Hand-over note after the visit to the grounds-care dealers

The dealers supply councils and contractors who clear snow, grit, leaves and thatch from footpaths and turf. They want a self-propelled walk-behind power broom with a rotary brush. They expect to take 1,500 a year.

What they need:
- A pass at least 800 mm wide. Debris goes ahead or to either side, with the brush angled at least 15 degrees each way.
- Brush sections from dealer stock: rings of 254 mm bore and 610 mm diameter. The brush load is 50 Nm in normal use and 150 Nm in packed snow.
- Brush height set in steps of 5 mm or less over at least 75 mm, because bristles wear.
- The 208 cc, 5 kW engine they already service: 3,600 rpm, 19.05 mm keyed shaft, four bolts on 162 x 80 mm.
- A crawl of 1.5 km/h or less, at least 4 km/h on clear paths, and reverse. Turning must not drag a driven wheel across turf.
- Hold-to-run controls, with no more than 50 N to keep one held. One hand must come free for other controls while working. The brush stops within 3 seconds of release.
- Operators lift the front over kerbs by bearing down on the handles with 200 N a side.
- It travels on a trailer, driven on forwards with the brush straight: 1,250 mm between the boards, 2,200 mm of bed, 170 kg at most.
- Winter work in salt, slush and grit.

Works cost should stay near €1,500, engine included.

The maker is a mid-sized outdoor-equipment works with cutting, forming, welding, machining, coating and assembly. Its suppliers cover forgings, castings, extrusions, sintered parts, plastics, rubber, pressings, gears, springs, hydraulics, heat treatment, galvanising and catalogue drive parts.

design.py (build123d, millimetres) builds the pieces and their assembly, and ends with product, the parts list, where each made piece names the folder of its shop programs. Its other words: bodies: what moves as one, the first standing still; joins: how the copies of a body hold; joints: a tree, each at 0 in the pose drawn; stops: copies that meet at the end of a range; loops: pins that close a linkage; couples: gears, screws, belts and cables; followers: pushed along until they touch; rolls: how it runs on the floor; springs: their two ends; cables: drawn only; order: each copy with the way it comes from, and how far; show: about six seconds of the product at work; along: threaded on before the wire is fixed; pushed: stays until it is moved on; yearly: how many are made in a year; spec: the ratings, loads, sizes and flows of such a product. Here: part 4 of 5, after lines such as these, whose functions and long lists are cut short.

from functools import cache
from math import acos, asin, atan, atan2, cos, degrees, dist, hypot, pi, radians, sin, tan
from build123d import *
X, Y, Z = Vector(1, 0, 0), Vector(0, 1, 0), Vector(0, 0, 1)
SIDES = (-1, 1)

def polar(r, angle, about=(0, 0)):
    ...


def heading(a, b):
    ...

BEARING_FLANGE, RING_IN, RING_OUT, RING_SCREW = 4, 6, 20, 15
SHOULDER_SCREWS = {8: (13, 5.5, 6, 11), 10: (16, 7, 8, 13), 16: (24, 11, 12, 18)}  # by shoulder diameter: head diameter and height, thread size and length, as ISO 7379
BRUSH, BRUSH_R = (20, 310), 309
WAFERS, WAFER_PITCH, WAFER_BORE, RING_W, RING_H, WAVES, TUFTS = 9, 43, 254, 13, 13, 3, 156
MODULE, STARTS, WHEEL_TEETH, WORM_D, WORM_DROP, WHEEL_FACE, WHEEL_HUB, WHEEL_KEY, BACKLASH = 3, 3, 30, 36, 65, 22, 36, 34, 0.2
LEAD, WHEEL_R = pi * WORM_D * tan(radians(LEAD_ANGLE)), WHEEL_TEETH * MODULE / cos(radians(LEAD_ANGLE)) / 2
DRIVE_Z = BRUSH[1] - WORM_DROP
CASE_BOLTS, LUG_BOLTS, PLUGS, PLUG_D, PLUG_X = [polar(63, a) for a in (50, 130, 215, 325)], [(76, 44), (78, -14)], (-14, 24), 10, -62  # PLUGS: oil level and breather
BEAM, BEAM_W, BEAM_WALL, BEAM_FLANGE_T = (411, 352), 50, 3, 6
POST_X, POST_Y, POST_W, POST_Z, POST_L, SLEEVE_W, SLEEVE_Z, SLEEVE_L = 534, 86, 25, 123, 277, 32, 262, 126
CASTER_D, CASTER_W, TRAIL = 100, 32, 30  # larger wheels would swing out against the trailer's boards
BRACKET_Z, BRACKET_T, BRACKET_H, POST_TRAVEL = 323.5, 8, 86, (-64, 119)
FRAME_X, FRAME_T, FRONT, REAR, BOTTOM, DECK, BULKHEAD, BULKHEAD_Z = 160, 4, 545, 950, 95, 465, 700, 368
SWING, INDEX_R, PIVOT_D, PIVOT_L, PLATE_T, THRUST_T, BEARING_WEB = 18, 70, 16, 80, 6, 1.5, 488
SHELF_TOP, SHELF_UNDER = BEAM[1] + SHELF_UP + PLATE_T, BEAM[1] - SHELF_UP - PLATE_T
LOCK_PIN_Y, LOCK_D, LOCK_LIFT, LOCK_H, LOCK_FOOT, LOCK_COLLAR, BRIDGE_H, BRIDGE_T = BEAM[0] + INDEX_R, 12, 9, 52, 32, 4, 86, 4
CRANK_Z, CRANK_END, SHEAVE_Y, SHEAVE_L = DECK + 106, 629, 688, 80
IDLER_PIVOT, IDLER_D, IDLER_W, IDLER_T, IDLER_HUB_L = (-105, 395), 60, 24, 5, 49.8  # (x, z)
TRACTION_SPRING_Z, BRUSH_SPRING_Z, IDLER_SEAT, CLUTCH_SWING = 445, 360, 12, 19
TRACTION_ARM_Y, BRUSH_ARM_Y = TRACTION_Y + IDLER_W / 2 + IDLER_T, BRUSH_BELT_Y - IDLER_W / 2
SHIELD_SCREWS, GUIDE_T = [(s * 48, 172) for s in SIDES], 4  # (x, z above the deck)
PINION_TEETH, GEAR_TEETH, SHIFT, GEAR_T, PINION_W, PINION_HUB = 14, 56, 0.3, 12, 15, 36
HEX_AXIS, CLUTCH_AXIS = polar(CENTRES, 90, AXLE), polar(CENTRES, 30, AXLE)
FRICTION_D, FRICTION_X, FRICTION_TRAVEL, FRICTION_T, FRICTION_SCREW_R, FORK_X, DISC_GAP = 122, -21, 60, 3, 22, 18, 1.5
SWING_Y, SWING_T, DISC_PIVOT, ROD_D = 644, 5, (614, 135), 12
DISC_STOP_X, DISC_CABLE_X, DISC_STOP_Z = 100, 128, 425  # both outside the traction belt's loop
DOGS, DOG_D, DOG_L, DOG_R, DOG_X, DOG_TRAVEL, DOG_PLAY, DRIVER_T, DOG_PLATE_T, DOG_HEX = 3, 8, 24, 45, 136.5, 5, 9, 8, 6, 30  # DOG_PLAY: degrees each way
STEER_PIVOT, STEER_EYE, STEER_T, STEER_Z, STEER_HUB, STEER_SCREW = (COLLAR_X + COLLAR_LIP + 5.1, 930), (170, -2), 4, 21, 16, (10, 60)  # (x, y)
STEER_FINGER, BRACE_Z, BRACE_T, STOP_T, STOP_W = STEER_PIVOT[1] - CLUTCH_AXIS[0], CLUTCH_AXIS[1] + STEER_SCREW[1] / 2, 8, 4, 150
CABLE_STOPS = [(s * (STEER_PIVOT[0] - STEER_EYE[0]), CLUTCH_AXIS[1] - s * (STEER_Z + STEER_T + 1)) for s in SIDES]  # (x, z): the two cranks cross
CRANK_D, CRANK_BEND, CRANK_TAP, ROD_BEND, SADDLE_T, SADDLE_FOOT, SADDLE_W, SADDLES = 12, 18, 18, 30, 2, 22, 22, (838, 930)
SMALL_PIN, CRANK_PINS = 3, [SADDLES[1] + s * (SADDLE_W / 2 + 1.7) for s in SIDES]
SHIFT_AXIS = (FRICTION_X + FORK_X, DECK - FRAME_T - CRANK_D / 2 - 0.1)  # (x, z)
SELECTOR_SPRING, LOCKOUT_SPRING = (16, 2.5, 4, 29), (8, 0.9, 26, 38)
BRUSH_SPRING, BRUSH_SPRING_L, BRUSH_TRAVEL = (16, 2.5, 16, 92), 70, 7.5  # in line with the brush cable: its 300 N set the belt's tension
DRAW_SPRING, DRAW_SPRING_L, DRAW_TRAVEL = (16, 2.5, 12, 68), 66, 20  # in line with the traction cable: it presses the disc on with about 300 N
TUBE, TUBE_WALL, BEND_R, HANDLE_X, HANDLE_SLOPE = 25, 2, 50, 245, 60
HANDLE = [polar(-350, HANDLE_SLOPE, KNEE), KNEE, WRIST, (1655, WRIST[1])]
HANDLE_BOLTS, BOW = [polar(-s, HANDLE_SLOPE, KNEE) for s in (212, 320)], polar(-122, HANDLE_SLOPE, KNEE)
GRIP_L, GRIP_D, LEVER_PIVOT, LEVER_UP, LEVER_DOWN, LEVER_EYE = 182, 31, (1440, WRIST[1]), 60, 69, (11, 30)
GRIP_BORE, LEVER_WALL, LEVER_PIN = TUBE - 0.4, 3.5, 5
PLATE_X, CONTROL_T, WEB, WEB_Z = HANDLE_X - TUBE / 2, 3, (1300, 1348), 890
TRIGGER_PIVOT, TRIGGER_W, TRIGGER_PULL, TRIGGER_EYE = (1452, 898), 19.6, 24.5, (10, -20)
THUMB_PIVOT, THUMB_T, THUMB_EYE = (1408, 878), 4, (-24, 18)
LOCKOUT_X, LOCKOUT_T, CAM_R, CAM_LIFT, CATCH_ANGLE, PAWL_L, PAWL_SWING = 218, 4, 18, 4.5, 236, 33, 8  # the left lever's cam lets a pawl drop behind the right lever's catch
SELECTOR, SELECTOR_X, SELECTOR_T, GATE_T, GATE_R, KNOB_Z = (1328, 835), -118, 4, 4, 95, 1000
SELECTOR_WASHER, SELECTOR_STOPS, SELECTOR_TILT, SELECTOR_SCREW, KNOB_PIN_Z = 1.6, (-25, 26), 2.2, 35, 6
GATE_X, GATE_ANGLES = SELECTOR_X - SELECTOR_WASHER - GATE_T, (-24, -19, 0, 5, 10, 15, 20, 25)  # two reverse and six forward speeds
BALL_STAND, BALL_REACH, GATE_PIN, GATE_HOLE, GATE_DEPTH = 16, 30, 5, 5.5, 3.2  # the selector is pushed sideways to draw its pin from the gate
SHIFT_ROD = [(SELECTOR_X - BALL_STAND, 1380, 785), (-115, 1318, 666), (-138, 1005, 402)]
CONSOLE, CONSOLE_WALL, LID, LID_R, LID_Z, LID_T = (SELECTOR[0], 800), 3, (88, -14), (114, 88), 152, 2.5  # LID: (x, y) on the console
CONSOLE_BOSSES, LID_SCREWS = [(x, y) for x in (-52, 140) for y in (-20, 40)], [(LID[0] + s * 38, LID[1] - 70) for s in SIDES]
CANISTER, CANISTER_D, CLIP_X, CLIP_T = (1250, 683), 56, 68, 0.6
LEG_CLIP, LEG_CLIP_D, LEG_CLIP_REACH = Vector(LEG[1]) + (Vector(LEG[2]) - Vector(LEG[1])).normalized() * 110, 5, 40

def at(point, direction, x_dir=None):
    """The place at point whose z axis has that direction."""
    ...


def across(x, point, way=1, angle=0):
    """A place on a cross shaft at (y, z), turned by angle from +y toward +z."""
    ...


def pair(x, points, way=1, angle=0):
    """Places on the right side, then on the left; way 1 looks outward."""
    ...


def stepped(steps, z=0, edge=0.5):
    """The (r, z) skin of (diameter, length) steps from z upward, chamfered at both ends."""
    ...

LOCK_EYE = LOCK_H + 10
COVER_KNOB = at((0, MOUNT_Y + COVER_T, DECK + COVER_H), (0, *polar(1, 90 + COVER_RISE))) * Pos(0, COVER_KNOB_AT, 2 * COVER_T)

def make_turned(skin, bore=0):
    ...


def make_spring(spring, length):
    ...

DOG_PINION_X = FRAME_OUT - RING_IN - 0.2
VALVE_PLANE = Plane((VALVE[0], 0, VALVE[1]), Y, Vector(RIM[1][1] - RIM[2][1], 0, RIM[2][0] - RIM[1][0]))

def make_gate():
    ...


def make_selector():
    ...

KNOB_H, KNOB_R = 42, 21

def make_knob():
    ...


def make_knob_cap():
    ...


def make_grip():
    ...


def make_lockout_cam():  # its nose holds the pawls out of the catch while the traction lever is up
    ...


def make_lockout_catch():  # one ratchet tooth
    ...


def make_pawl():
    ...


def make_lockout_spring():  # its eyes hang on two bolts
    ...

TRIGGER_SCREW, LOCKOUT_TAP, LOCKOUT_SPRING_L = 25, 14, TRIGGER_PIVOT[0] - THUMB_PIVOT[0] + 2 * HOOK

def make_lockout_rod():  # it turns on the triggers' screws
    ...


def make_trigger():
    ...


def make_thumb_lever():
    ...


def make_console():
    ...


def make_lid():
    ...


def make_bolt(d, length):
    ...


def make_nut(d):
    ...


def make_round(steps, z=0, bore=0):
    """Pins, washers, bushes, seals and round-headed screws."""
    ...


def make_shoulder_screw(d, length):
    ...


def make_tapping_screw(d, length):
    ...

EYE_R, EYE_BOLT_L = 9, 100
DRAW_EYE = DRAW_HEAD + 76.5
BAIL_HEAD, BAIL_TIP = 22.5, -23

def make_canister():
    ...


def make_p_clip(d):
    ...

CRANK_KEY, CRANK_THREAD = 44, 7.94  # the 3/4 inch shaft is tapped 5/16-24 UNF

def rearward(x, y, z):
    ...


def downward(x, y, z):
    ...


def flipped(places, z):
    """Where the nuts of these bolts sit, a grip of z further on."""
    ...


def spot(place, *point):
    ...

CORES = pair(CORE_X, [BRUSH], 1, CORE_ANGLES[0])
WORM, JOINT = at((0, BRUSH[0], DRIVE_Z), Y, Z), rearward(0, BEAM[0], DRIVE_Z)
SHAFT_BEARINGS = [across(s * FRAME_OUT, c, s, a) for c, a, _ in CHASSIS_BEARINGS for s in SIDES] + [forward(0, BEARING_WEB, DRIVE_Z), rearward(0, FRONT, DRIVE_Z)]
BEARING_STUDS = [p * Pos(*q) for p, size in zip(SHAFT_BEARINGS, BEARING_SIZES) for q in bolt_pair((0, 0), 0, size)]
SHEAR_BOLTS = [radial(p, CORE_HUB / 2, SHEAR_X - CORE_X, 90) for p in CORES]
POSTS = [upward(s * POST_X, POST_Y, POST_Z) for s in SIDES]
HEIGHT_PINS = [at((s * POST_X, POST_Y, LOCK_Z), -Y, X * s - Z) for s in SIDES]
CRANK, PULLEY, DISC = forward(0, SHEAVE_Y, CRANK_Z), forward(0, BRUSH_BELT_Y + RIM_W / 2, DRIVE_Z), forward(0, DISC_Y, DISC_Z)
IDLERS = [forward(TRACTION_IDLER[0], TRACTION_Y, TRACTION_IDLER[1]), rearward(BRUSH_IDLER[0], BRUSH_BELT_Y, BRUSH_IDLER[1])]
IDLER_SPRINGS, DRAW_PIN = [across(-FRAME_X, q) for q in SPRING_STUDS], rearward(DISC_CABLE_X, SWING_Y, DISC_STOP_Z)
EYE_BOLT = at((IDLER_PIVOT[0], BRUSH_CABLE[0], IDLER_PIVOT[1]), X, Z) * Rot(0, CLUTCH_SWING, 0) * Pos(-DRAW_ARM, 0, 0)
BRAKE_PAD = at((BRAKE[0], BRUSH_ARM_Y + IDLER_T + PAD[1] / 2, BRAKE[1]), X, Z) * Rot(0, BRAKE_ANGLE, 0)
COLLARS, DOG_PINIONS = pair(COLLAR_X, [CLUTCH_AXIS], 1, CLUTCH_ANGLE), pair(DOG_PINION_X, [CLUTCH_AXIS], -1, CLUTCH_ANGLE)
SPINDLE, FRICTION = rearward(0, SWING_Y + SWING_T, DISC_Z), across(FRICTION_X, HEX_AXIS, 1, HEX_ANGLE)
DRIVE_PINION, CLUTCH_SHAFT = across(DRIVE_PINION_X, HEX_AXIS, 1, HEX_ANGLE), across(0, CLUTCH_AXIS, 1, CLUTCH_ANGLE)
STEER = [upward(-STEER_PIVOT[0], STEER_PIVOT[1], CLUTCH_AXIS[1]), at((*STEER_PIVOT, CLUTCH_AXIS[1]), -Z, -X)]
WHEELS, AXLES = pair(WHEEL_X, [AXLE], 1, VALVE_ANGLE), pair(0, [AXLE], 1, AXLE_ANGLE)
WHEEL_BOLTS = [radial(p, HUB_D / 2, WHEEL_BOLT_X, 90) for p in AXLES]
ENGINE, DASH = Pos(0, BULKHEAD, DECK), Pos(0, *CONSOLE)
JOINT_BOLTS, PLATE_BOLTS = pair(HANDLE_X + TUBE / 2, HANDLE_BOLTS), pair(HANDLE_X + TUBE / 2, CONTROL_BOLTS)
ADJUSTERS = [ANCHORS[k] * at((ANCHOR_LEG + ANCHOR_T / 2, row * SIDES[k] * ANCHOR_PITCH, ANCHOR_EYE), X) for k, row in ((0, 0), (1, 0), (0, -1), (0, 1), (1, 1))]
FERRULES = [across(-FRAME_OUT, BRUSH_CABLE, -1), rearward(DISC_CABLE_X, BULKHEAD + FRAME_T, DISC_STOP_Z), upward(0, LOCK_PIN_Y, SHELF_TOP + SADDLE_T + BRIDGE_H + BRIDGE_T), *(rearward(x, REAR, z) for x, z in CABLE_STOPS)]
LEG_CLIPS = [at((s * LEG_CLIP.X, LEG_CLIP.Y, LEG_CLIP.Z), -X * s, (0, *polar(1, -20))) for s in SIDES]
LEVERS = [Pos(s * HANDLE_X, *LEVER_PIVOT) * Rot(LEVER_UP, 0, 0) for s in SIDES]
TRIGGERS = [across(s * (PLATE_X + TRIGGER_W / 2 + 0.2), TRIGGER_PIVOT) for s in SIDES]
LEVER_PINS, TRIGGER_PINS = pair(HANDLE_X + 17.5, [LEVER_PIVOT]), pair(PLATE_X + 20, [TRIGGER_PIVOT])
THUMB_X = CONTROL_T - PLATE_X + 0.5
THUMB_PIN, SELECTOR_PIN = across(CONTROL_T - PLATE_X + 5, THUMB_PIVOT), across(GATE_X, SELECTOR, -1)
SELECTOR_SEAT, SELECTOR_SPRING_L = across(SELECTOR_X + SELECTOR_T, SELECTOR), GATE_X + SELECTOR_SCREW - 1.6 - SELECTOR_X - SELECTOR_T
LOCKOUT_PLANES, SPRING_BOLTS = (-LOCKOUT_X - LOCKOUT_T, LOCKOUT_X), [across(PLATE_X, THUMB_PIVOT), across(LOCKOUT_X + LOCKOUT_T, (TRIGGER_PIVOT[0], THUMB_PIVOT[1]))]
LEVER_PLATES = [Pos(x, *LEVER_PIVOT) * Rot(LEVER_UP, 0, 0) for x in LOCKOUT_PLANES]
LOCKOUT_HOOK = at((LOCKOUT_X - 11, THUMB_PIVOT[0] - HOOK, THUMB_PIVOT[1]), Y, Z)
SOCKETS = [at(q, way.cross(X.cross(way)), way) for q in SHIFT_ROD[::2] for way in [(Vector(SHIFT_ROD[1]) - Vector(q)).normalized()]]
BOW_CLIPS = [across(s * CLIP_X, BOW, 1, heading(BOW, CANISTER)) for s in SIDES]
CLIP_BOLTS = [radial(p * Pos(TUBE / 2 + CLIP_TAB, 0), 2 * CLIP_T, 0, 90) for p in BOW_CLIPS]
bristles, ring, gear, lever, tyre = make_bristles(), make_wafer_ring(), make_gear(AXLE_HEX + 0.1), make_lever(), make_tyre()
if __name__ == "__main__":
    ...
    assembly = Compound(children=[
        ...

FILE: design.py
        *[p * make_nut(6) for p in flipped(PLATE_BOLTS, TUBE + CONTROL_T)],  # Plate nut
        Pos(GATE_X, *SELECTOR) * make_gate(),  # Gate-1
        Pos(SELECTOR_X, *SELECTOR) * make_selector(),  # Selector-1
        across(GATE_X + GATE_T - GATE_DEPTH, (SELECTOR[0], SELECTOR[1] + GATE_R)) * make_turned(stepped([(GATE_PIN, 10)])),  # Gate pin-1
        across(GATE_X + GATE_T, SELECTOR) * make_round([(16, SELECTOR_WASHER)], 0, 8.4),  # Selector washer-1
        SELECTOR_PIN * make_shoulder_screw(8, SELECTOR_SCREW),  # Selector screw-1
        SELECTOR_SEAT * make_spring(SELECTOR_SPRING, SELECTOR_SPRING_L),  # Selector spring-1
        SELECTOR_SEAT * Pos(0, 0, SELECTOR_SPRING_L) * make_round([(16, 1.6)], 0, 8.4),  # Spring washer-1

        *[p * make_nut(6) for p in flipped([SELECTOR_PIN], SELECTOR_SCREW)],  # Selector nut
        Pos(SELECTOR_X + SELECTOR_T / 2, SELECTOR[0], KNOB_Z) * make_knob(),  # Knob-1
        across(SELECTOR_X + SELECTOR_T / 2, (SELECTOR[0], KNOB_Z + KNOB_PIN_Z)) * make_round([(SMALL_PIN, 16)], -4.5),  # Knob pin-1
        Pos(SELECTOR_X + SELECTOR_T / 2, SELECTOR[0], KNOB_Z + KNOB_H) * make_knob_cap(),  # Knob cap-1
        *[rearward(s * HANDLE_X, *HANDLE[-1]) * make_grip() for s in SIDES],  # Grip
        *[p * lever for p in LEVERS],  # Lever
        *[p * make_shoulder_screw(8, 45) for p in LEVER_PINS],  # Lever screw
        *[p * make_nut(6) for p in flipped(LEVER_PINS, 45)],  # Lever nut
        *[p * make_round([(12, 6)], 0.1, 8.2) for p in pair(LOCKOUT_X + LOCKOUT_T, [LEVER_PIVOT])],  # Lever spacer
        *[p * at((0, *LEVER_EYE), X * s) * make_round([(LEVER_PIN, 45)], -28.5) for p, s in zip(LEVERS, SIDES)],  # Lever pin
        LEVER_PLATES[0] * make_lockout_catch(),  # Lockout catch-1
        LEVER_PLATES[1] * make_lockout_cam(),  # Lockout cam-1
        across(0, TRIGGER_PIVOT) * make_lockout_rod(),  # Lockout rod-1
        *[Pos(x, *TRIGGER_PIVOT) * make_pawl() for x in LOCKOUT_PLANES],  # Pawl
        LOCKOUT_HOOK * make_lockout_spring(),  # Lockout spring-1
        *[p * make_bolt(6, 40) for p in SPRING_BOLTS],  # Spring bolt
        *[p * make_nut(6) for depths in ((CONTROL_T, LOCKOUT_T), [b.position.X - LOCKOUT_HOOK.position.X + LOCKOUT_SPRING[0] / 2 + 0.5 for b in SPRING_BOLTS]) for bolt, t in zip(SPRING_BOLTS, depths) for p in flipped([bolt], t)],  # Spring nut
        *[p * make_trigger() for p in TRIGGERS],  # Trigger
        *[p * make_shoulder_screw(8, TRIGGER_SCREW) for p in TRIGGER_PINS],  # Trigger screw
        Pos(THUMB_X, *THUMB_PIVOT) * make_thumb_lever(),  # Thumb lever-1
        THUMB_PIN * make_shoulder_screw(8, 5),  # Thumb screw-1
        *[p * make_nut(6) for p in flipped([THUMB_PIN], 5 + CONTROL_T)],  # Thumb nut
        DASH * make_console(),  # Console-1
        *[Pos(x, CONSOLE[0] + y, WEB_Z + CONSOLE_WALL) * make_round([(5, 16), (9.5, 3.7)], -16) for x, y in CONSOLE_BOSSES],  # Console screw
        *[downward(x, CONSOLE[0] + y, WEB_Z - CONTROL_T) * make_nut(5) for x, y in CONSOLE_BOSSES],  # Console nut
        DASH * Pos(*LID, LID_Z) * make_lid(),  # Console lid-1
        *[DASH * Pos(x, y, LID_Z + LID_T) * make_tapping_screw(4.2, 13) for x, y in LID_SCREWS],  # Lid screw
        across(0, CANISTER) * make_canister(),  # Manual tube-1
        *[p * make_p_clip(TUBE) for p in BOW_CLIPS],  # Bow clip
        *[across(s * CLIP_X, CANISTER, 1, heading(CANISTER, BOW)) * make_p_clip(CANISTER_D) for s in SIDES],  # Tube clip
        *[p * make_bolt(6, 12) for p in CLIP_BOLTS],  # Clip bolt
        *[p * make_nut(6) for p in flipped(CLIP_BOLTS, 4 * CLIP_T)],  # Clip nut
    ])


# ---- The product ----
RED, BLACK, ZINC, YELLOW, PLASTIC = "#b3161b paint", "black paint", "zinc steel", "#c9a857 zinc steel", "#2b2b2d plastic"
MILD, SHEET, FREE, C45, CASED, SPRING = "mild steel S235", "steel DC01", "free-cutting steel 11SMnPb30", "steel C45", "case-hardening steel 16MnCr5", "spring steel"
STRONG = "structural steel S355"
MADE = {
    (SHEET, RED): "Hood, End panel",
    (MILD, RED): "Right arm, Left arm, Crossbeam, Beam flange, Pivot plate, Caster bracket, Sleeve, Retainer",
    (STRONG, BLACK): "Deck, Handle brace",
    (STRONG, ZINC): "Selector, Post, Steering crank, Steering finger, Lockout cam, Lockout catch, Pawl",
    (MILD, BLACK): "Torque strap, Core flange, Core hub, Core tube, Core plate, Mount plate, Shelf, Bearing bracket, Side plate, Deck rib, Frame brace, Cable stop, Lower handle, Upper handle, Cable anchor, Thumb lever",
    (SHEET, BLACK): "Pan, Rear cover, Belt cover, Shield",
    (MILD, ZINC): "Lock housing, Lock bridge, Saddle, Belt guide, Idler hub, Traction arm, Clutch arm, Disc bracket, Crank hub, Lockout rod, Axle tube, Friction plate",
    (C45, ZINC): "Shift crank, Worm shaft",
    ("alloy steel 42CrMo4", YELLOW): "Shift rod",
    (MILD, YELLOW): "Control plate, Gate",
    (SHEET, "white paint"): "Outer rim, Inner rim",
    (MILD, "white paint"): "Wheel hub",
    (FREE, ZINC): "Lock pin, Pivot rod, Spindle, Sheave, Friction hub",
    (C45, "blackened steel"): "Brush shaft, Driveshaft, Hex shaft, Clutch shaft, Axle, Gear, Axle gear, Dog collar, Dog driver",
    (CASED, "blackened steel"): "Drive pinion, Dog pinion, Dog plate",
    ("aluminium A380", "aluminium"): "Gear case, Gear cover",
    ("aluminium A356", "aluminium"): "Brush pulley, Friction disc",
    (SPRING, "blackened steel"): "Lock spring, Idler spring, Disc spring, Draw spring, Brush spring, Clutch spring, Selector spring, Lockout spring",
    ("rubber NR", "black rubber"): "Friction tyre",
    ("TPE", PLASTIC): "Grip",
    ("ASA", PLASTIC): "Console",
    ("ASA", "#77777a plastic"): "Console lid",
    ("ASA", "#c4c5c8 plastic"): "Knob, Knob cap",
    ("PA6-GF30", "#58585a plastic"): "Lever",
    ("PA6-GF30", PLASTIC): "Trigger",
}

FASTENERS = {
    "ISO4017 M6x8, thread lock": "Lock screw", "ISO4017 M6x12, thread lock": "Hood screw, Bridge screw, Cover screw, Friction screw", "ISO4017 M6x12": "Clip bolt", "ISO4017 M6x16": "Saddle bolt",
    "ISO4017 M6x16, thread lock": "Case screw", "ISO4017 M6x40": "Spring bolt, Wheel bolt", "ISO4017 M6x35": "Stem bolt, Plate bolt", "ISO4017 M6x45, class 5.8": "Shear bolt",
    "ISO4017 M8x12, thread lock": "Retainer screw", "ISO4017 M8x20, thread lock": "Shield screw", "ISO4017 M8x20": "End bolt, Mount bolt, Brace bolt", "ISO4017 M8x25": "Lug bolt", "ISO4017 M8x30": "Engine bolt",
    "ISO4017 M8x40": "Leg bolt", "ISO4017 M8x65": "Handle bolt", "ISO4017 M8x70": "Stop screw, Strap bolt", "ISO4017 M8x90": "Belt keeper", "ISO7380 M8x35": "Spindle screw",
    "ISO4017 M10x30": "Arm bolt, Bracket bolt", "ISO4017 M10x45": "Idler bolt",
    "STUD M8x20": "Bearing stud, Spring guide",  # self-clinching: the ribbed head is pressed flush into the plate, and is not drawn
    "ISO7040 M5": "Console nut", "ISO7040 M6": "Stem nut, Shear nut, Wheel nut, Saddle nut, Plate nut, Selector nut, Lever nut, Spring nut, Thumb nut, Clip nut",
    "ISO7040 M8": "End nut, Lug nut, Strap nut, Mount nut, Bearing nut, Keeper nut, Engine nut, Eye nut, Spindle nut, Ball nut, Leg nut, Brace nut, Handle nut", "ISO7040 M10": "Arm nut, Bracket nut, Idler nut", "ISO7040 M12": "Pivot nut",
    "ISO4032 M8": "Stop nut", "ISO4032 M12, thread lock": "Stud nut", "ISO4035 M6": "Adjuster nut", "ISO4035 M8": "Jam nut", "CLINCH M6": "Clinch nut, Cover nut",
    "ISO4026 M6x5, thread lock": "End set screw, Set screw", "ISO4026 M6x8, thread lock": "Pulley set screw", "ISO7045 M5x16": "Console screw", "TAPPING 4.8x13": "Pan screw", "TAPPING 4.2x13": "Lid screw",
    "ISO7089 M8": "Draw washer, Eye washer, Spring washer", "ISO7089 M10": "Arm washer, Idler washer", "ISO7089 M12": "Pivot washer", "NYLON M8": "Selector washer", "DIN6799 9": "Rod clip", "RIVET 4x3.5": "Rivet",
    "ISO2338 5x10": "Gate pin",
}


def bought(name, finish="steel", material="steel", **more):
    return {"bought": name, "finish": finish, "material": material, **more}


def thread(male, d, start, end):
    return {"threads": [{"male": male, "d": d, "pitch": {6: 1, CRANK_THREAD: 1.058, 8: 1.25, PLUG_D: 1, 12: 1.75}[d], "from": list(start), "to": list(end)}]}

def shoulder_screw(d, length, lock=""):
    *_, size, tip = SHOULDER_SCREWS[d]
    return bought(f"shoulder screw {d} x {length}, M{size}{lock}", ZINC, **thread(True, size, (0, 0, -length), (0, 0, -length - tip)))


def listed(table):
    return [(name, key) for key, names in table.items() for name in names.split(", ")]


MOTOR, WAFER_NAME, CASTER = "petrol engine 208 cc, 5 kW at 3600 rpm, 19.05 keyed shaft", "wavy polypropylene brush wafer 254 x 610", "stem swivel caster 100 x 32"
PIECES = {
    **{name: {"folder": name.lower().replace(" ", "_"), "material": m, "finish": f} for name, (m, f) in listed(MADE)},
    **{name: {"bought": size, "finish": ZINC if name == "Rivet" else YELLOW} for name, size in listed(FASTENERS)},
    "Crankcase": bought(MOTOR, "aluminium", "aluminium", grams=11500, threads=[thread(False, 8, (x, 0, z), (x, 16, z))["threads"][0] for x, z in SHIELD_SCREWS]),
    "Crankshaft": bought(MOTOR, **thread(False, CRANK_THREAD, (0, 0, SHEAVE_Y - CRANK_END), (0, 0, SHEAVE_Y - CRANK_END - 26))),
    "Sheave bolt": bought("hexagon bolt 5/16-24 UNF x 1 3/4, thread lock", YELLOW, **thread(True, CRANK_THREAD, (0, 0, -16), (0, 0, -44.5))),
    "Fan shroud": bought(MOTOR, BLACK, grams=2200), "Starter grip": bought(MOTOR, PLASTIC, "PP"), "Stop knob": bought(MOTOR, "#d0242a plastic", "PP"),
    "Fuel tank": bought(MOTOR, BLACK, grams=1400), "Filler cap": bought(MOTOR, PLASTIC, "PA6", grams=80), "Muffler": bought(MOTOR, BLACK, grams=1100),
    "Muffler cage": bought(MOTOR, BLACK), "Air cleaner": bought(MOTOR, PLASTIC, "PP", grams=400),
    "Wafer ring": bought(WAFER_NAME, "#6f5434 paint"), **{n: bought(WAFER_NAME, "#141414 plastic", "PP", flexible=True) for n in ("Inner bristles", "Bristles", "Outer bristles")},
    "Caster stem": bought(CASTER, ZINC), "Caster fork": bought(CASTER, ZINC), "Caster wheel": bought(CASTER, PLASTIC, "PP"),
    "Post cap": bought("square tube plug 25", PLASTIC, "HDPE"), "Wire lock pin": bought("wire lock pin 6.35 x 45", ZINC), "Bail": bought("wire lock pin 6.35 x 45", ZINC),
    **{name: bought("pressed flange bearing PFL205-16", ZINC) for name in ("End bearing", "Axle bearing")},
    **{name: bought("pressed flange bearing PFL205-16", **thread(False, 6, (0, 17, RING_SCREW), (0, 12.7, RING_SCREW))) for name in ("End bearing ring", "Axle bearing ring")},
    "Bearing": bought("pressed flange bearing PFL204-12", ZINC), "Bearing ring": bought("pressed flange bearing PFL204-12", **thread(False, 6, (0, 14.1, RING_SCREW), (0, 9.5, RING_SCREW))),
    "Disc bearing": bought("double-row ball bearing 3202-2RS"), "Disc bearing ring": bought("double-row ball bearing 3202-2RS"),
    "Worm": bought("worm of a matched set, module 3, 3 starts, left hand, case hardened 60 HRC and ground", material=CASED),
    "Worm wheel": bought("throated worm wheel of a matched set, CuSn12, module 3, 30 teeth, centres 65", "bronze", "phosphor bronze"),
    "Worm bearing": bought("ball bearing 6204-12, 19.05 x 47 x 14"), "Worm bearing ring": bought("ball bearing 6204-12, 19.05 x 47 x 14"), "Circlip": bought("circlip DIN 472 47 x 1.75", "blackened steel", SPRING, flexible=True),
    "Wheel bush": bought("flanged bronze bush 25.4 x 31.75 x 15.9", "bronze", "sintered bronze"), "Pinion bush": bought("bronze bush 19.05 x 22.2 x 19.05", "bronze", "sintered bronze"),
    "Wheel seal": bought("lip seal 25.4 x 31.75 x 3.2, FKM", "black rubber", "rubber FKM"), "Worm seal": bought("lip seal 19.05 x 47 x 7 with dust lip, FKM", "black rubber", "rubber FKM"),
    "Sealing cap": bought("sealing cap 47 x 7, FKM", "black rubber", "rubber FKM"), "O-ring": bought("ORING 107x2", "black rubber", "rubber FKM"),
    **{name: bought(f"{kind} M10 x 1, taper thread", ZINC, **thread(True, PLUG_D, (0, 0, 0), (0, 0, -9))) for name, kind in (("Level plug", "plug"), ("Breather", "breather with check valve"))},  # filled with synthetic worm gear oil ISO VG 460
    "Dog pin": bought("hardened dowel pin ISO 8734 8 x 24"), "Brake pad": bought("woven brake lining 22 x 17 x 4", "#6f5434 paint", "phenolic laminate"),
    "Eye bolt": bought("eye bolt DIN 444 B M8 x 100", ZINC, **thread(True, 8, (0, 0, EYE_BOLT_L - EYE_R - 22), (0, 0, EYE_BOLT_L - EYE_R))),
    "Cover knob": bought("three-lobed knob 48 with stud M6 x 10", PLASTIC, grams=20, **thread(True, 6, (0, 0, 0), (0, 0, -10))),
    "Cable clip": bought("push-in stand-off cable clip", PLASTIC, "PA6"), "Strap spacer": bought("steel spacer 8.4 x 13 x 47", ZINC), "Lever spacer": bought("nylon spacer 8.2 x 12 x 6", PLASTIC, "PA6"),
    **{name: bought("needle-bearing universal joint 40 x 108, bores 19.05") for name in ("Yoke", "Spider", "Sliding yoke")},
    "Thrust washer": bought("thrust washer ISO 6525 18 x 32 x 1.5", "bronze", "sintered bronze"),
    "Idler": bought("flat idler pulley 60 with ball bearing", ZINC, grams=120), "Idler bearing": bought("flat idler pulley 60 with ball bearing"),
    "Traction belt": bought("V-belt 4L410", "black rubber", "rubber CR"), "Brush belt": bought("V-belt 4L420, aramid cord, clutching cover", "black rubber", "rubber CR"),
    "Tyre": bought("tubeless lug tyre 4.00-7", "black rubber", "rubber NR", grams=2200), "Valve": bought("snap-in valve TR412", "black rubber", "rubber EPDM"),
    "Wheel key": bought("parallel key 6.35 x 34"), "Pulley key": bought("parallel key 4.76 x 32"), "Crank key": bought("parallel key 4.76 x 44"), "Yoke key": bought("parallel key 4.76 x 22"),
    "Crank pin": bought("spring pin ISO 8752 3 x 22"), "Knob pin": bought("spring pin ISO 8752 3 x 16"), "Lever pin": bought("spring pin ISO 8752 5 x 45"),
    "Worm pin": bought("spring pin ISO 8752 6 x 26"), "Yoke pin": bought("spring pin ISO 8752 6 x 40"), "Pinion pin": bought("spring pin ISO 8752 6 x 36"), "Clutch pin": bought("spring pin ISO 8752 6 x 36"),
    "Sheave washer": bought("heavy washer DIN 6340 8.4", ZINC), "Spindle washer": bought("large washer ISO 7093 8.4", ZINC),
    "Pivot bolt": shoulder_screw(PIVOT_D, PIVOT_L), "Idler stud": shoulder_screw(PIVOT_D, 100), "Crank screw": shoulder_screw(*STEER_SCREW, ", thread lock"), "Selector screw": shoulder_screw(8, SELECTOR_SCREW),
    "Lever screw": shoulder_screw(8, 45), "Trigger screw": shoulder_screw(8, TRIGGER_SCREW, ", thread lock"), "Thumb screw": shoulder_screw(8, 5),
    "Cable adjuster": bought("Bowden cable adjuster M6 x 40", ZINC, **thread(True, 6, (0, 0, 18), (0, 0, -22))), "Ferrule": bought("push-in ferrule for 5 mm sheath", ZINC),
    "Draw pin": bought("clevis pin ISO 2341 B 8 x 80", ZINC), "Grommet": bought("grommet 5 x 10 x 1.5", "black rubber", "rubber EPDM"),
    "Ball stud": bought("rod end with stud M8", ZINC, **thread(True, 8, (0, 0, -BALL_STAND), (0, 0, -BALL_STAND - 15))),
    "Ball socket": bought("rod end with stud M8", ZINC, **thread(False, 8, (BALL_REACH, 0, 0), (BALL_REACH - 17, 0, 0))),
    "Manual tube": bought("document canister 56 x 250", PLASTIC, "PP", grams=120), "Bow clip": bought("P-clip 25", BLACK, flexible=True), "Tube clip": bought("P-clip 56", YELLOW, flexible=True),
}


def copies(text):
    """Names of copies: "Hood" is Hood-1, "Shelf-2" itself, "Rivet:18" the first 18, "Rivet:10-18" those."""
    names = []
    for item in text.split(", "):
        name, _, span = item.partition(":")
        first, _, last = span.rpartition("-")
        names += [f"{name}-{k}" for k in range(int(first or 1), int(last or 1) + 1)] if span or "-" not in name else [name]
    return names


def half(k, text):
    """The copies on the right (k = 0) or left side: "Rivet:9" has nine a side."""
    return ", ".join(f"{name}:{k * int(n or 1) + 1}-{(k + 1) * int(n or 1)}" for item in text.split(", ") for name, _, n in [item.partition(":")])


def joined(how, one, others):
    return [[copies(one)[0], other, how] for other in copies(others)]


def matched(how, these, those):
    return [[a, b, how] for a, b in zip(copies(these), copies(those))]


def joint(kind, name, on, point, axis, span=None, **more):
    return {"name": name, "type": kind, "on": on, "moves": name, "at": list(point), "axis": list(axis), **({"range": span} if span else {}), **more}


def couple(follows, drive, between, **more):
    return {"follows": follows, "drive": drive, "between": copies(between), **more}


def pulled(follows, drive, ratio):
    return {"follows": follows, "drive": drive, "ratio": ratio, "cable": True}


def spring(copy, start, end, place, length):
    return {"copy": copy, "from": [start, spot(place, 0, 0, 0)], "to": [end, spot(place, 0, 0, length)]}


def cable(d, finish, *points):
    ways = [(Vector(points[min(k + 1, len(points) - 1)][1]) - Vector(points[max(k - 1, 0)][1])).normalized() for k in range(len(points))]
    return {"d": d, "finish": finish, "through": [[body, list(point), list(way)] for (body, point), way in zip(points, ways)]}


def put(way, travel, *texts):
    """One step for each text."""
    return [{"put": [t] if t[0] == "@" else copies(t), "from": list(way), "travel": travel} for t in texts]


def led(text, *moves):
    return [{"put": [text] if text[0] == "@" else copies(text), "path": [list(move) for move in moves]}]


def screwed(places, travel, name):
    return [{"put": [f"{name}-{k + 1}"], "from": list(p.z_axis.direction), "travel": travel} for k, p in enumerate(places)]


def outside(travel, *texts, way=1):
    """The same steps on both sides, from outside, or with way -1 from inside."""
    return [step for t in texts for k in (0, 1) for step in put(X * SIDES[k] * way, travel, half(k, t))]


def first(text):
    return [{"put": copies(text)}]


def group(name, *steps):
    return [{"group": name, "steps": [step for some in steps for step in some]}]


def wound(text, how="wound"):  # a belt is looped over its pulleys
    return [{"put": [name], "in_place": how} for name in copies(text)]


HANDS = list(enumerate(("right", "left")))
ENGINE_PARTS = "Crankcase, Crankshaft, Fan shroud, Starter grip, Stop knob, Fuel tank, Filler cap, Muffler, Muffler cage, Air cleaner"
BODIES = {
    "frame": "Deck",
    "swing": "Hood, End panel:2, Rivet:18, Clinch nut:4, Hood screw:4, Right arm, Left arm, Crossbeam, Beam flange:2, Pivot plate:2, Arm bolt:8, Arm washer:8, Arm nut:8, Caster bracket:2, Bracket bolt:4, Bracket nut:4, "
             "Sleeve:2, End bearing:2, End bolt:4, End nut:4, Gear case, Gear cover, O-ring-1, Case screw:4, Level plug, Breather, Wheel bush:2, Wheel seal:2, "
             "Worm bearing:2, Circlip:2, Worm seal, Sealing cap, Torque strap, Lug bolt:2, Lug nut:2, Strap bolt, Strap spacer, Strap nut",
    "brush": "Brush shaft, Wheel key, Worm wheel, Core flange:2, Core hub:2, Core tube:6, Core plate:2, Shear bolt:2, Shear nut:2, Wafer ring:18, Inner bristles:2, Bristles:14, Outer bristles:2, "
             "Retainer:2, Retainer screw:6, End bearing ring:2, End set screw:2",
    "worm": "Worm, Worm shaft, Worm pin, Worm bearing ring:2, Yoke key, Sliding yoke",
    "spider": "Spider",
    "driveshaft": "Driveshaft, Yoke, Yoke pin, Pulley key, Brush pulley, Pulley set screw, Bearing ring:5-6, Set screw:7-8",
    "engine": "Crankshaft, Crank key, Sheave, Sheave washer, Sheave bolt",
    "lock": "Lock pin",
    "thumb lever": "Thumb lever",
    "tension arm": "Traction arm, Idler hub, Idler bearing, Idler washer, Idler bolt, Idler nut",
    "clutch arm": "Clutch arm, Brake pad, Idler hub-2, Idler bearing-2, Idler washer-2, Idler bolt-2, Idler nut-2",
    "eye bolt": "Eye bolt, Eye washer, Eye nut",
    "lockout": "Lockout rod, Pawl:2, Trigger screw:2, Spring bolt-2, Spring nut-2, Spring nut-4",
    "traction idler": "Idler",
    "brush idler": "Idler-2",
    "disc bracket": "Disc bracket, Spindle, Disc bearing ring, Spindle washer, Spindle screw, Spindle nut",
    "draw pin": "Draw pin, Draw washer",
    "disc": "Friction disc, Disc bearing",
    "hex shaft": "Hex shaft, Drive pinion, Pinion pin, Bearing ring:2, Set screw:2",
    "friction wheel": "Friction hub, Friction plate, Friction tyre, Friction screw:3",
    "clutch shaft": "Clutch shaft, Clutch pin:5, Dog driver:2, Gear, Bearing ring:3-4, Set screw:3-4",
    "selector": "Selector washer",
    "selector tilt": "Selector, Gate pin, Knob, Knob cap, Knob pin, Ball stud, Ball nut",
    "shift rod": "Shift rod, Ball socket:2, Jam nut:2",
    "shift crank": "Shift crank, Crank pin:2, Ball stud-2",
    "right lever": "Lever-1, Lever pin-1, Lever spacer-1, Lockout catch",
    "left lever": "Lever-2, Lever pin-2, Lever spacer-2, Lockout cam",
    **{f"{hand} {name}": half(k, text) for k, hand in HANDS for name, text in (("trigger", "Trigger"), ("crank", "Crank hub, Steering crank, Steering finger"), ("collar", "Dog collar, Dog pin:3"),
                                                                                ("pinion", "Dog pinion, Dog plate, Pinion bush"), ("height pin", "Wire lock pin"), ("bail", "Bail"), ("post", "Post, Post cap, Caster stem, Stem bolt, Stem nut"),
                                                                                ("swivel", "Caster fork"), ("caster", "Caster wheel"))},
    **{f"{hand} wheel": half(k, "Axle, Axle gear, Axle bearing ring, Wheel hub, Outer rim, Inner rim, Tyre, Valve, Wheel bolt, Wheel nut") + f", Set screw-{5 + k}" + ", Axle tube" * k for k, hand in HANDS},
    # The axle tube floats on both half axles; it is counted with the left one
}
DISC_SWING, THUMB_SWING = 0.9, 18
STEER_SWING = degrees(asin(DOG_TRAVEL / STEER_FINGER))
JOINTS = [
    joint("hinge", "engine", "frame", (0, SHEAVE_Y, CRANK_Z), -Y),
    joint("hinge", "driveshaft", "frame", (0, BEARING_WEB, DRIVE_Z), -Y),
    joint("hinge", "spider", "driveshaft", (0, BEAM[0], DRIVE_Z), X),
    joint("hinge", "swing", "frame", (0, *BEAM), Z, [-SWING, SWING], after={"thumb lever": THUMB_SWING}, holds_by=copies("Lock pin, Pivot plate")),
    joint("hinge", "worm", "swing", (0, BRUSH[0], DRIVE_Z), -Y),
    joint("hinge", "brush", "swing", (0, *BRUSH), -X),
    *(joint("hinge", f"{hand} trigger", "frame", TRIGGERS[k].position, X, [0, TRIGGER_PULL]) for k, hand in HANDS),
    joint("hinge", "thumb lever", "frame", (THUMB_X, *THUMB_PIVOT), -X, [0, THUMB_SWING]),
    joint("slide", "lock", "frame", (0, LOCK_PIN_Y, SHELF_TOP), Z, [0, LOCK_LIFT]),
    joint("hinge", "tension arm", "frame", (IDLER_PIVOT[0], TRACTION_ARM_Y, IDLER_PIVOT[1]), Y, [-6, 0]),  # at 0 it bears on the belt, and follows it further as it wears
    joint("hinge", "clutch arm", "frame", (IDLER_PIVOT[0], BRUSH_ARM_Y, IDLER_PIVOT[1]), Y, [0, CLUTCH_SWING]),
    joint("slide", "eye bolt", "clutch arm", EYE_BOLT.position, -EYE_BOLT.z_axis.direction, [0, BRUSH_TRAVEL]),
    joint("hinge", "lockout", "frame", (0, *TRIGGER_PIVOT), -X, [0, PAWL_SWING]),
    joint("hinge", "traction idler", "tension arm", IDLERS[0].position, -Y),
    joint("hinge", "brush idler", "clutch arm", IDLERS[1].position, -Y),
    joint("hinge", "disc bracket", "frame", (0, *DISC_PIVOT), -X, [0, DISC_SWING]),
    joint("slide", "draw pin", "disc bracket", DRAW_PIN.position, Y, [0, DRAW_TRAVEL]),
    joint("hinge", "disc", "disc bracket", DISC.position, -Y),
    joint("hinge", "hex shaft", "frame", (0, *HEX_AXIS), X),
    joint("slide", "friction wheel", "hex shaft", FRICTION.position, X, [-FRICTION_TRAVEL, FRICTION_TRAVEL]),
    joint("hinge", "clutch shaft", "frame", (0, *CLUTCH_AXIS), X),
    joint("hinge", "selector", "frame", (SELECTOR_X, *SELECTOR), X, list(SELECTOR_STOPS), after={"selector tilt": SELECTOR_TILT}, holds_by=copies("Gate pin, Gate")),
    joint("hinge", "selector tilt", "selector", (SELECTOR_X, SELECTOR[0], SELECTOR[1] - 8), Y, [0, SELECTOR_TILT]),  # it rocks on its washer's edge
    joint("ball", "shift rod", "selector tilt", SHIFT_ROD[0], X),
    joint("hinge", "shift crank", "frame", (SHIFT_AXIS[0], SADDLES[0], SHIFT_AXIS[1]), Y),
    *(j for k, hand in HANDS for s in [SIDES[k]] for j in (
        joint("hinge", f"{hand} lever", "frame", LEVERS[k].position, -X, [0, LEVER_DOWN]),
        joint("hinge", f"{hand} crank", "frame", STEER[k].position, -Z * s, [0, STEER_SWING]),
        joint("slide", f"{hand} collar", "clutch shaft", COLLARS[k].position, -X * s, [0, DOG_TRAVEL]),
        joint("hinge", f"{hand} pinion", "frame", (s * DOG_PINION_X, *CLUTCH_AXIS), X),
        joint("hinge", f"{hand} wheel", "frame", WHEELS[k].position, X),
        joint("slide", f"{hand} height pin", "swing", HEIGHT_PINS[k].position, -Y, [0, 38], after={f"{hand} bail": 90}, comes_out=True),
        joint("hinge", f"{hand} bail", f"{hand} height pin", spot(HEIGHT_PINS[k], 0, 0, BAIL_HEAD), HEIGHT_PINS[k].x_axis.direction * s, [0, 90], holds_by=copies(half(k, "Bail, Wire lock pin"))),
        joint("slide", f"{hand} post", "swing", POSTS[k].position, Z, list(POST_TRAVEL), after={f"{hand} bail": 90, f"{hand} height pin": 38}, holds_by=copies(half(k, "Wire lock pin, Post")), comes_out=True),
        joint("hinge", f"{hand} swivel", f"{hand} post", POSTS[k].position, Z),
        joint("hinge", f"{hand} caster", f"{hand} swivel", (s * POST_X, POST_Y + TRAIL, CASTER_D / 2), X))),
]

COUPLES = [
    couple("driveshaft", "engine", "Brush pulley, Sheave", belt="Brush belt-1"),  # only while the right lever is down; the idlers turn with their belts
    couple("brush", "worm", "Worm wheel, Worm", ratio=STARTS / WHEEL_TEETH),
    couple("disc", "engine", "Friction disc, Sheave", belt="Traction belt-1"),
    # The disc drives only while the left lever presses it on, and the selector sets the ratio from -0.5 to 1.17; given for first speed
    couple("hex shaft", "disc", "Friction tyre, Friction disc", friction=True, ratio=-2 * FRICTION_X / FRICTION_D),
    couple("clutch shaft", "hex shaft", "Gear, Drive pinion", ratio=-PINION_TEETH / GEAR_TEETH),
    pulled("clutch arm", "right lever", CLUTCH_SWING / LEVER_DOWN),
    pulled("eye bolt", "right lever", BRUSH_TRAVEL / LEVER_DOWN),  # the arm moves first and the brush spring then yields; here they move together
    pulled("disc bracket", "left lever", DISC_SWING / LEVER_DOWN),
    pulled("draw pin", "left lever", DRAW_TRAVEL / LEVER_DOWN),  # the bracket moves first and the draw spring then yields; here they move together
    pulled("lock", "thumb lever", LOCK_LIFT / THUMB_SWING),
    *(c for k, hand in HANDS for c in (
        couple(f"{hand} wheel", f"{hand} pinion", half(k, "Axle gear, Dog pinion"), ratio=-PINION_TEETH / GEAR_TEETH),
        pulled(f"{hand} crank", f"{hand} trigger", STEER_SWING / TRIGGER_PULL))),
]


def bowden(k, finish, control, way, *ends):
    """A wire from its control through adjuster k, sheath and ferrule k to where it hooks in; and the sheath."""
    route = [("frame", q) for q in (spot(ADJUSTERS[k], 0, 0, 28), spot(ADJUSTERS[k], 0, 0, 48), *way, spot(FERRULES[k], 0, 0, 32), spot(FERRULES[k], 0, 0, 12))]
    mouths = [("frame", spot(ADJUSTERS[k], 0, 0, z)) for z in (-30, -22)]
    return [cable(2, finish, control, *mouths, *route, ("frame", spot(FERRULES[k], 0, 0, -4)), *ends), cable(5, PLASTIC, *route)]

CABLES = [
    *bowden(0, ZINC, ("right lever", spot(LEVERS[0], 19.5, *LEVER_EYE)), [(-186, 1030, 485), (-196, 860, 435), (-236, 758, 423), (-262, 684, 408), (-271, 642, 381), (-261, 614, 362), (-242, 598, 348), (-214, 590, 338)],
            ("clutch arm", spot(EYE_BOLT, 0, 0, -2 * EYE_R - 10)), ("eye bolt", spot(EYE_BOLT, 0, 0, -EYE_R))),
    *bowden(1, ZINC, ("left lever", spot(LEVERS[1], -19.5, *LEVER_EYE)), [(150, 1070, 490), *((DISC_CABLE_X, REAR + y, DISC_STOP_Z) for y in (36, 4, -16))],
            ("disc bracket", spot(DRAW_PIN, 0, 0, 48)), ("draw pin", spot(DRAW_PIN, 0, 5.2, DRAW_EYE))),
    *bowden(2, ZINC, ("thumb lever", (THUMB_X + THUMB_T + 1.2, THUMB_PIVOT[0] + THUMB_EYE[0], THUMB_PIVOT[1] + THUMB_EYE[1])), [(-140, 1030, 510), (-180, 780, 480), (-165, 520, 530), (-60, LOCK_PIN_Y, 565)],
            ("lock", (-4.7, LOCK_PIN_Y, SHELF_TOP + LOCK_EYE))),
    *(c for k, hand in HANDS for s in [SIDES[k]] for c in bowden(
        3 + k, ZINC, (f"{hand} trigger", spot(TRIGGERS[k], *TRIGGER_EYE, -3.2 * s)), [(s * 164, 1062, 490), *(spot(LEG_CLIPS[k], 0, s * y, LEG_CLIP_REACH) for y in (-14, 14)), (s * 110, 1015, 300 - 15 * s), (s * 10, 1030, CABLE_STOPS[k][1] + 5)],
        (f"{hand} crank", spot(STEER[k], *STEER_EYE, STEER_Z + STEER_T + 1)))),
    *(cable(3, "#4fb878 plastic", *(("frame", spot(ENGINE, *q)) for q in way)) for way in (  # the engine's own oil guard wires
        [(-104, 66, 174), (-108, 64, 200), (-100, 68, 226)], [(-104, 76, 174), (-110, 78, 200), (-100, 74, 226)], [(-104, 80, 158), (-108, 92, 128), (-114, 122, 110), (-110, 140, 112)])),
]
JOINS = [
    *joined("weld", "Crossbeam", "Beam flange:2, Pivot plate:2"), *matched("weld", "Caster bracket:2", "Sleeve:2"),
    *(j for k in (0, 1) for end in ("Core flange", "Core plate") for j in joined("weld", half(k, end), half(k, "Core hub, Core tube:3"))),
    *joined("weld", "Mount plate", "Shelf:2, Bearing bracket"), *joined("weld", "Shelf-2", "Bearing bracket"),
    *joined("weld", "Deck", "Side plate:2, Deck rib"), *joined("weld", "Deck rib", "Side plate:2"), *joined("weld", "Frame brace", "Side plate:2, Cable stop"),
    *joined("weld", "Lower handle", "Cable anchor:2"), *joined("weld", "Control plate", "Gate"), *joined("weld", "Lockout rod", "Pawl:2"),
    *matched("weld", "Crank hub:2", "Steering crank:2"), *matched("weld", "Crank hub:2", "Steering finger:2"),
    *matched("weld", "Idler hub:2", "Traction arm, Clutch arm"), *matched("weld", "Wheel hub:2", "Outer rim:2"), *matched("weld", "Wheel hub:2", "Inner rim:2"), *matched("weld", "Outer rim:2", "Inner rim:2"),
    *joined("weld", "Knob", "Knob cap"),  # ultrasonic
    *joined("glue", "Clutch arm", "Brake pad"), *joined("snap", "Gear case", "Circlip:2"), *joined("press", "Gear case", "Worm seal, Sealing cap"), *joined("press", "Worm shaft", "Worm bearing ring:2"),
    *(j for k in (0, 1) for j in joined("press", half(k, "End panel"), half(k, "Clinch nut:2"))),
    *matched("press", "Upper handle:2", "Grip:2"),  # with grip cement as well
    *matched("press", "Post:2", "Post cap:2"), *joined("press", "Selector", "Knob pin, Gate pin"), *joined("press", "Shift crank", "Crank pin:2"),
    *(["Side plate-1" if k % 4 < 2 else "Side plate-2", f"Bearing stud-{k + 1}", "press"] for k in range(12)), *joined("press", "Bearing bracket", "Bearing stud:13-14"), *joined("press", "Mount plate", "Bearing stud:15-16"),
    *joined("press", "Side plate", "Spring guide:2"), *matched("press", "Side plate:2", "Cover nut:2"), *matched("press", "Side plate, Deck, Lock bridge, Cable stop, Cable stop", "Ferrule:5"), *joined("snap", "Grommet", "Rear cover"),
    *joined("glue", "Friction disc", "Disc bearing"),  # retaining compound
    *joined("press", "Spindle", "Disc bearing ring"), *matched("press", "Gear cover, Gear case", "Wheel bush:2"), *matched("press", "Gear cover, Gear case", "Wheel seal:2"),
    *joined("press", "Worm", "Worm pin"), *joined("press", "Yoke", "Yoke pin"), *joined("press", "Drive pinion", "Pinion pin"), *joined("press", "Clutch shaft", "Clutch pin:5"),
    *matched("press", "Dog pinion:2", "Pinion bush:2"), *joined("press", "Dog collar", "Dog pin:3"), *joined("press", "Dog collar-2", "Dog pin:4-6"),
    *matched("press", "Lever:2", "Lever pin:2"), *matched("press", "Lockout catch, Lockout cam", "Lever pin:2"), *joined("press", "Lower handle", "Cable clip:2"),
    *joined("overmould", "Friction tyre", "Friction plate"), *matched("snap", "Valve:2", "Outer rim:2"),
    *matched("press", "Tyre:2", "Outer rim:2"),  # air presses the beads onto the rim
    *joined("clamp", "Lower handle", "Bow clip:2"), *joined("clamp", "Manual tube", "Tube clip:2"),
]


def with_bearing(k, way):
    name, n = ("Axle bearing", k - 4) if k in (5, 6) else ("Bearing", k - 2 * (k > 6))
    return [*put(way, 200, f"{name}-{n}, {name} ring-{n}"), *put(way, 20, f"Bearing nut:{2 * k - 1}-{2 * k}"), *put(SHAFT_BEARINGS[k - 1].y_axis.direction, 10, f"Set screw-{k}")]


def wafer(k, j):
    name = f"Inner bristles-{k + 1}" if j == 0 else f"Outer bristles-{k + 1}" if j == WAFERS - 1 else f"Bristles-{k * (WAFERS - 2) + j}"
    return f"Wafer ring-{k * WAFERS + j + 1}, {name}"


PIN_WAY = CLUTCH_SHAFT.y_axis.direction
ORDER = [
    *first("Deck"), *put(-Z, 40, "Deck rib"), *put(-X, 50, "Side plate"), *put(X, 50, "Side plate-2"), *put(Y, 60, "Frame brace", "Cable stop"),
    *screwed(flipped(BEARING_STUDS[:12], 0), 25, "Bearing stud"), *put(-X, 25, "Spring guide:2", "Ferrule"), *outside(15, "Cover nut", way=-1), *put(Y, 25, "Ferrule-2, Ferrule:4-5"),
    *group("friction wheel", first("Friction plate"), put(X, 20, "Friction tyre"), put(X, 30, "Friction hub"), put(-X, 20, "Friction screw:3")),
    *put(-Z, 300, "@friction wheel", "Drive pinion"), *put(-X, 400, "Hex shaft"), *put(DRIVE_PINION.y_axis.direction, 45, "Pinion pin"), *with_bearing(1, -X), *with_bearing(2, X),
    *put(Y, 260, "Shift crank"), *put(X, 30, "Crank pin:2"), *led("Saddle:2", -Z * 80, Y * 250), *put(Z, 20, "Saddle bolt:4"), *put(-Z, 20, "Saddle nut:4"),
    *led("Gear", -X * 30, -Z * 300),
    *(step for k, hand in HANDS for up in [STEER[k].z_axis.direction] for step in (
        *group(f"{hand} crank", first(half(k, "Crank hub")), put(up, 20, half(k, "Steering crank")), put(-up, 20, half(k, "Steering finger"))), *put(-Z, 200, f"@{hand} crank"))), *put(-Z, 80, "Crank screw:2"),
    *(step for k, hand in HANDS for way in [X * SIDES[k]] for step in (
        *group(f"{hand} collar", first(half(k, "Dog collar")), put(way, 30, half(k, "Dog pin:3"), half(k, "Dog driver"), half(k, "Dog plate")), put(-way, 30, half(k, "Clutch spring"))), *led(f"@{hand} collar", -Y * 30, -Z * 300))),
    *put(-X, 400, "Clutch shaft"), *put(PIN_WAY, 60, "Clutch pin:5"),
    *(step for k, hand in HANDS for way in [X * SIDES[k]] for step in (
        *group(f"{hand} pinion", first(half(k, "Dog pinion")), put(way, 30, half(k, "Pinion bush"))), *put(way, 80, f"@{hand} pinion"))),
    *with_bearing(3, -X), *with_bearing(4, X),
    *put(Vector(0, *polar(1, 210)), 330, "Axle gear:2"), *put(-Z, 200, "Axle tube"), *outside(320, "Axle"), *with_bearing(5, -X), *with_bearing(6, X),
    *group("disc", first("Friction disc"), put(-Y, 30, "Spindle washer", "Disc bearing, Disc bearing ring", "Spindle", "Disc bracket"), put(-Y, 60, "Spindle screw"), put(Y, 30, "Spindle nut")),
    *put(-Y, 200, "Disc spring", "@disc"), *put(-X, 360, "Pivot rod"), *put(-Z, 25, "Rod clip:2"),
    *put(Z, 200, ENGINE_PARTS), *led("Engine bolt:4", -Z * 110, Y * 260), *put(Z, 20, "Engine nut:4"), *put(-Y, 60, "Shield", "Belt guide", "Shield screw:2"),
    *put(X, 20, "Crank key"), *put(-Y, 100, "Sheave", "Sheave washer", "Sheave bolt"),
    *(step for k, (arm, way) in enumerate((("Traction arm", -Y), ("Clutch arm", Y))) for step in group(
        arm.lower(), first(f"Idler hub-{k + 1}"), put(Y, 60, arm), put(way, 40, half(k, "Idler, Idler bearing")), put(-Y, 60, half(k, "Idler washer")), put(way, 60, half(k, "Idler bolt")), put(-way, 30, half(k, "Idler nut")))),
    *group("clutch", [{"put": ["@clutch arm"]}], put(-BRAKE_PAD.z_axis.direction, 20, "Brake pad"), put(-EYE_BOLT.z_axis.direction, 110, "Eye bolt"), put(EYE_BOLT.z_axis.direction, 100, "Brush spring", "Eye washer", "Eye nut")),
    *put(X, 20, "Idler spring:2"), *put(-Y, 200, "@traction arm", "@clutch", "Idler stud"), *put(Y, 260, "Stud nut"),
    *wound("Traction belt"),  # the disc swings forward to let it pass while the stop screw is out
    *put(-Y, 90, "Stop screw", "Draw spring", "Draw washer", "Draw pin"), *led("Stop nut", Y * 25, -Z * 10, Y * 240),
    *group("mount", first("Mount plate"), put(-Y, 40, "Shelf:2", "Bearing bracket"), put(Y, 22, "Bearing stud:13-14"), put(-Y, 22, "Bearing stud:15-16"), put(Y, 300, "Driveshaft"), with_bearing(7, -Y), with_bearing(8, Y), put(X, 20, "Pulley key"), put(Y, 80, "Brush pulley"),
           put(X, 20, "Pulley set screw"), put(-Y, 60, "Yoke, Spider, Sliding yoke"), put(X, 50, "Yoke pin"), put(Z, 90, "Lock pin", "Lock spring", "Lock housing", "Lock bridge", "Lock screw, Bridge screw", "Ferrule-3")),
    *put(-Y, 150, "@mount"), *outside(25, "Mount bolt:3"), *outside(15, "Mount nut:3", way=-1),
    *wound("Brush belt"),  # through the gap of 11 behind the pulley
    *put(-Z, 120, "Keeper nut:2"), *put(-Y, 100, "Belt keeper:2"), *led("Belt cover", Z * 35, -Y * 300), *outside(20, "Cover screw"), *screwed([COVER_KNOB], 20, "Cover knob"),
    *group("lower handle", first("Lower handle"), outside(30, "Cable anchor", way=-1)), *put(Y, 300, "@lower handle"), *outside(50, "Leg bolt:2", "Upper handle"),
    *(step for k, _ in HANDS for step in led(half(k, "Handle brace"), Z * 100, X * 250 * SIDES[k])),
    *outside(80, "Brace bolt", "Handle bolt:2"), *outside(20, "Leg nut:2", "Brace nut", "Handle nut:2", way=-1), *outside(45, "Cable clip", way=-1),
    *(step for k, p in enumerate(ADJUSTERS) for way in [p.z_axis.direction] for step in (*put(way, 10, f"Adjuster nut-{k + 1}"), *put(way, 40, f"Cable adjuster-{k + 1}"), *put(-way, 20, f"Adjuster nut-{k + 6}"))),
    *group("lockout", first("Lockout rod"), outside(20, "Pawl"), put(X, 45, "Spring bolt-2"), put(-X, 40, "Spring nut-2")),
    *group("controls", first("Control plate"), put(Z, 150, "Gate"), put(X, 12, "Selector washer"), put(-Z, 220, "Selector"), put(X, 20, "Gate pin"),
           put(-X, 50, "Selector screw"), put(X, 40, "Selector spring", "Spring washer", "Selector nut"), put(X, 30, "Thumb lever", "Thumb screw"), put(-X, 20, "Thumb nut"),
           put(Z, 60, "@lockout"), outside(40, "Trigger", "Trigger screw"), put(X, 45, "Spring bolt"), put(-X, 40, "Spring nut", "Lockout spring", "Spring nut:3-4")),
    *put(-Z, 200, "@controls"), *outside(45, "Plate bolt:2"), *outside(12, "Plate nut:2", way=-1),
    *group("rod", first("Shift rod"), *(put(-SOCKETS[k].x_axis.direction, 30, half(k, "Jam nut"), half(k, "Ball stud, Ball socket")) for k in (0, 1))), *put(-X, 30, "@rod"), *put(X, 20, "Ball nut"),
    *put(Y, 200, "Grip:2"), *put(LEVERS[0].z_axis.direction, 80, "Lever:2"), *outside(60, "Lever screw"), *outside(25, "Lever spacer", way=-1),
    *put(X, 20, "Lockout catch"), *put(-X, 20, "Lockout cam"), *outside(15, "Lever nut", way=-1), *outside(50, "Lever pin"),
    *put(Z, 240, "Console", "Console screw:4", "Console lid", "Lid screw:2", "Knob", "Knob cap"), *put(-Z, 20, "Console nut:4"), *put(X, 25, "Knob pin"),
    *wound("Bow clip:2", "opened"), *put(X, 300, "Manual tube"), *wound("Tube clip:2", "opened"), *screwed(CLIP_BOLTS, 20, "Clip bolt"), *screwed(flipped(CLIP_BOLTS, 0), 15, "Clip nut"),
    *put(-Z, 200, "Pan"), *led("Rear cover", Y * 30, -Z * 400), *outside(20, "Pan screw:5"), *put(Y, 10, "Grommet"),  # once the cables are hooked in
    *(step for k, hand in HANDS for way in [X * SIDES[k]] for step in (
        *group(f"{hand} wheel", first(half(k, "Wheel hub")), put(way, 120, half(k, "Inner rim"), half(k, "Outer rim")), put(-(WHEELS[k] * VALVE_PLANE.location).z_axis.direction, 25, half(k, "Valve")), put(way, 150, half(k, "Tyre"))),
        *put(way, 150, f"@{hand} wheel"))),
    *screwed(WHEEL_BOLTS, 45, "Wheel bolt"), *screwed(flipped(WHEEL_BOLTS, 0), 15, "Wheel nut"),
    *group("beam", first("Crossbeam"), outside(20, "Beam flange"), put(Z, 20, "Pivot plate"), put(-Z, 20, "Pivot plate-2")),
    {"put": ["@beam"], "from": [0, -1, 0], "travel": 150, "aside": {"Lock pin-1": [0, 0, LOCK_LIFT]}}, *put(-Y, 80, "Thrust washer:2"), *put(Z, 120, "Thrust washer-3", "Pivot bolt"), *put(-Z, 20, "Pivot washer", "Pivot nut"),
    *group("worm", first("Worm shaft"), put(-Y, 100, "Worm"), put(Z, 40, "Worm pin")),
    *group("case", first("Gear case"), put(-X, 70, "Wheel bush-2"), put(X, 20, "Wheel seal-2"), put(-Y, 20, "Level plug", "Breather")),
    *group("cover", first("Gear cover"), put(X, 40, "Wheel bush", "O-ring-1"), put(-X, 20, "Wheel seal")),
    *(step for k, hand in HANDS for step in group(f"{hand} core", first(half(k, "Core flange")), put(X * SIDES[k], 20, half(k, "Core hub, Core tube:3"), half(k, "Core plate")))),
    *group("brush", first("Brush shaft"), put(CORES[0].x_axis.direction, 20, "Wheel key"), put(X, 520, "Worm wheel", "@case"), put(-X, 520, "@cover"), put(-X, 25, "Case screw:4"),
           [{**put(Y, 4 * LEAD + 10, "@worm")[0], "lead": -LEAD, "at": list(WORM.position)}],  # the worm is screwed in past the wheel
           put(-Y, 40, "Worm bearing, Worm bearing ring", "Circlip"), put(Y, 350, "Worm bearing-2, Worm bearing ring-2", "Circlip-2", "Worm seal"), put(-Y, 40, "Sealing cap"), put(Z, 10, "Yoke key"),
           put(X, 60, "Torque strap", "Lug bolt:2"), put(-X, 30, "Lug nut:2"), put(-X, 520, "@right core"), put(X, 520, "@left core"),
           *(put(X * SIDES[k], 480, wafer(k, j)) for k in (0, 1) for j in range(WAFERS)), outside(60, "Retainer", "Retainer screw:3"),
           screwed(SHEAR_BOLTS, 340, "Shear bolt"), screwed(flipped(SHEAR_BOLTS, 0), 310, "Shear nut")),
    *put(-Y, 150, "@brush"), *led("Strap spacer", Y * 55, X * 200), *led("Strap bolt", Y * 75, X * 200), *put(-Y, 20, "Strap nut"),
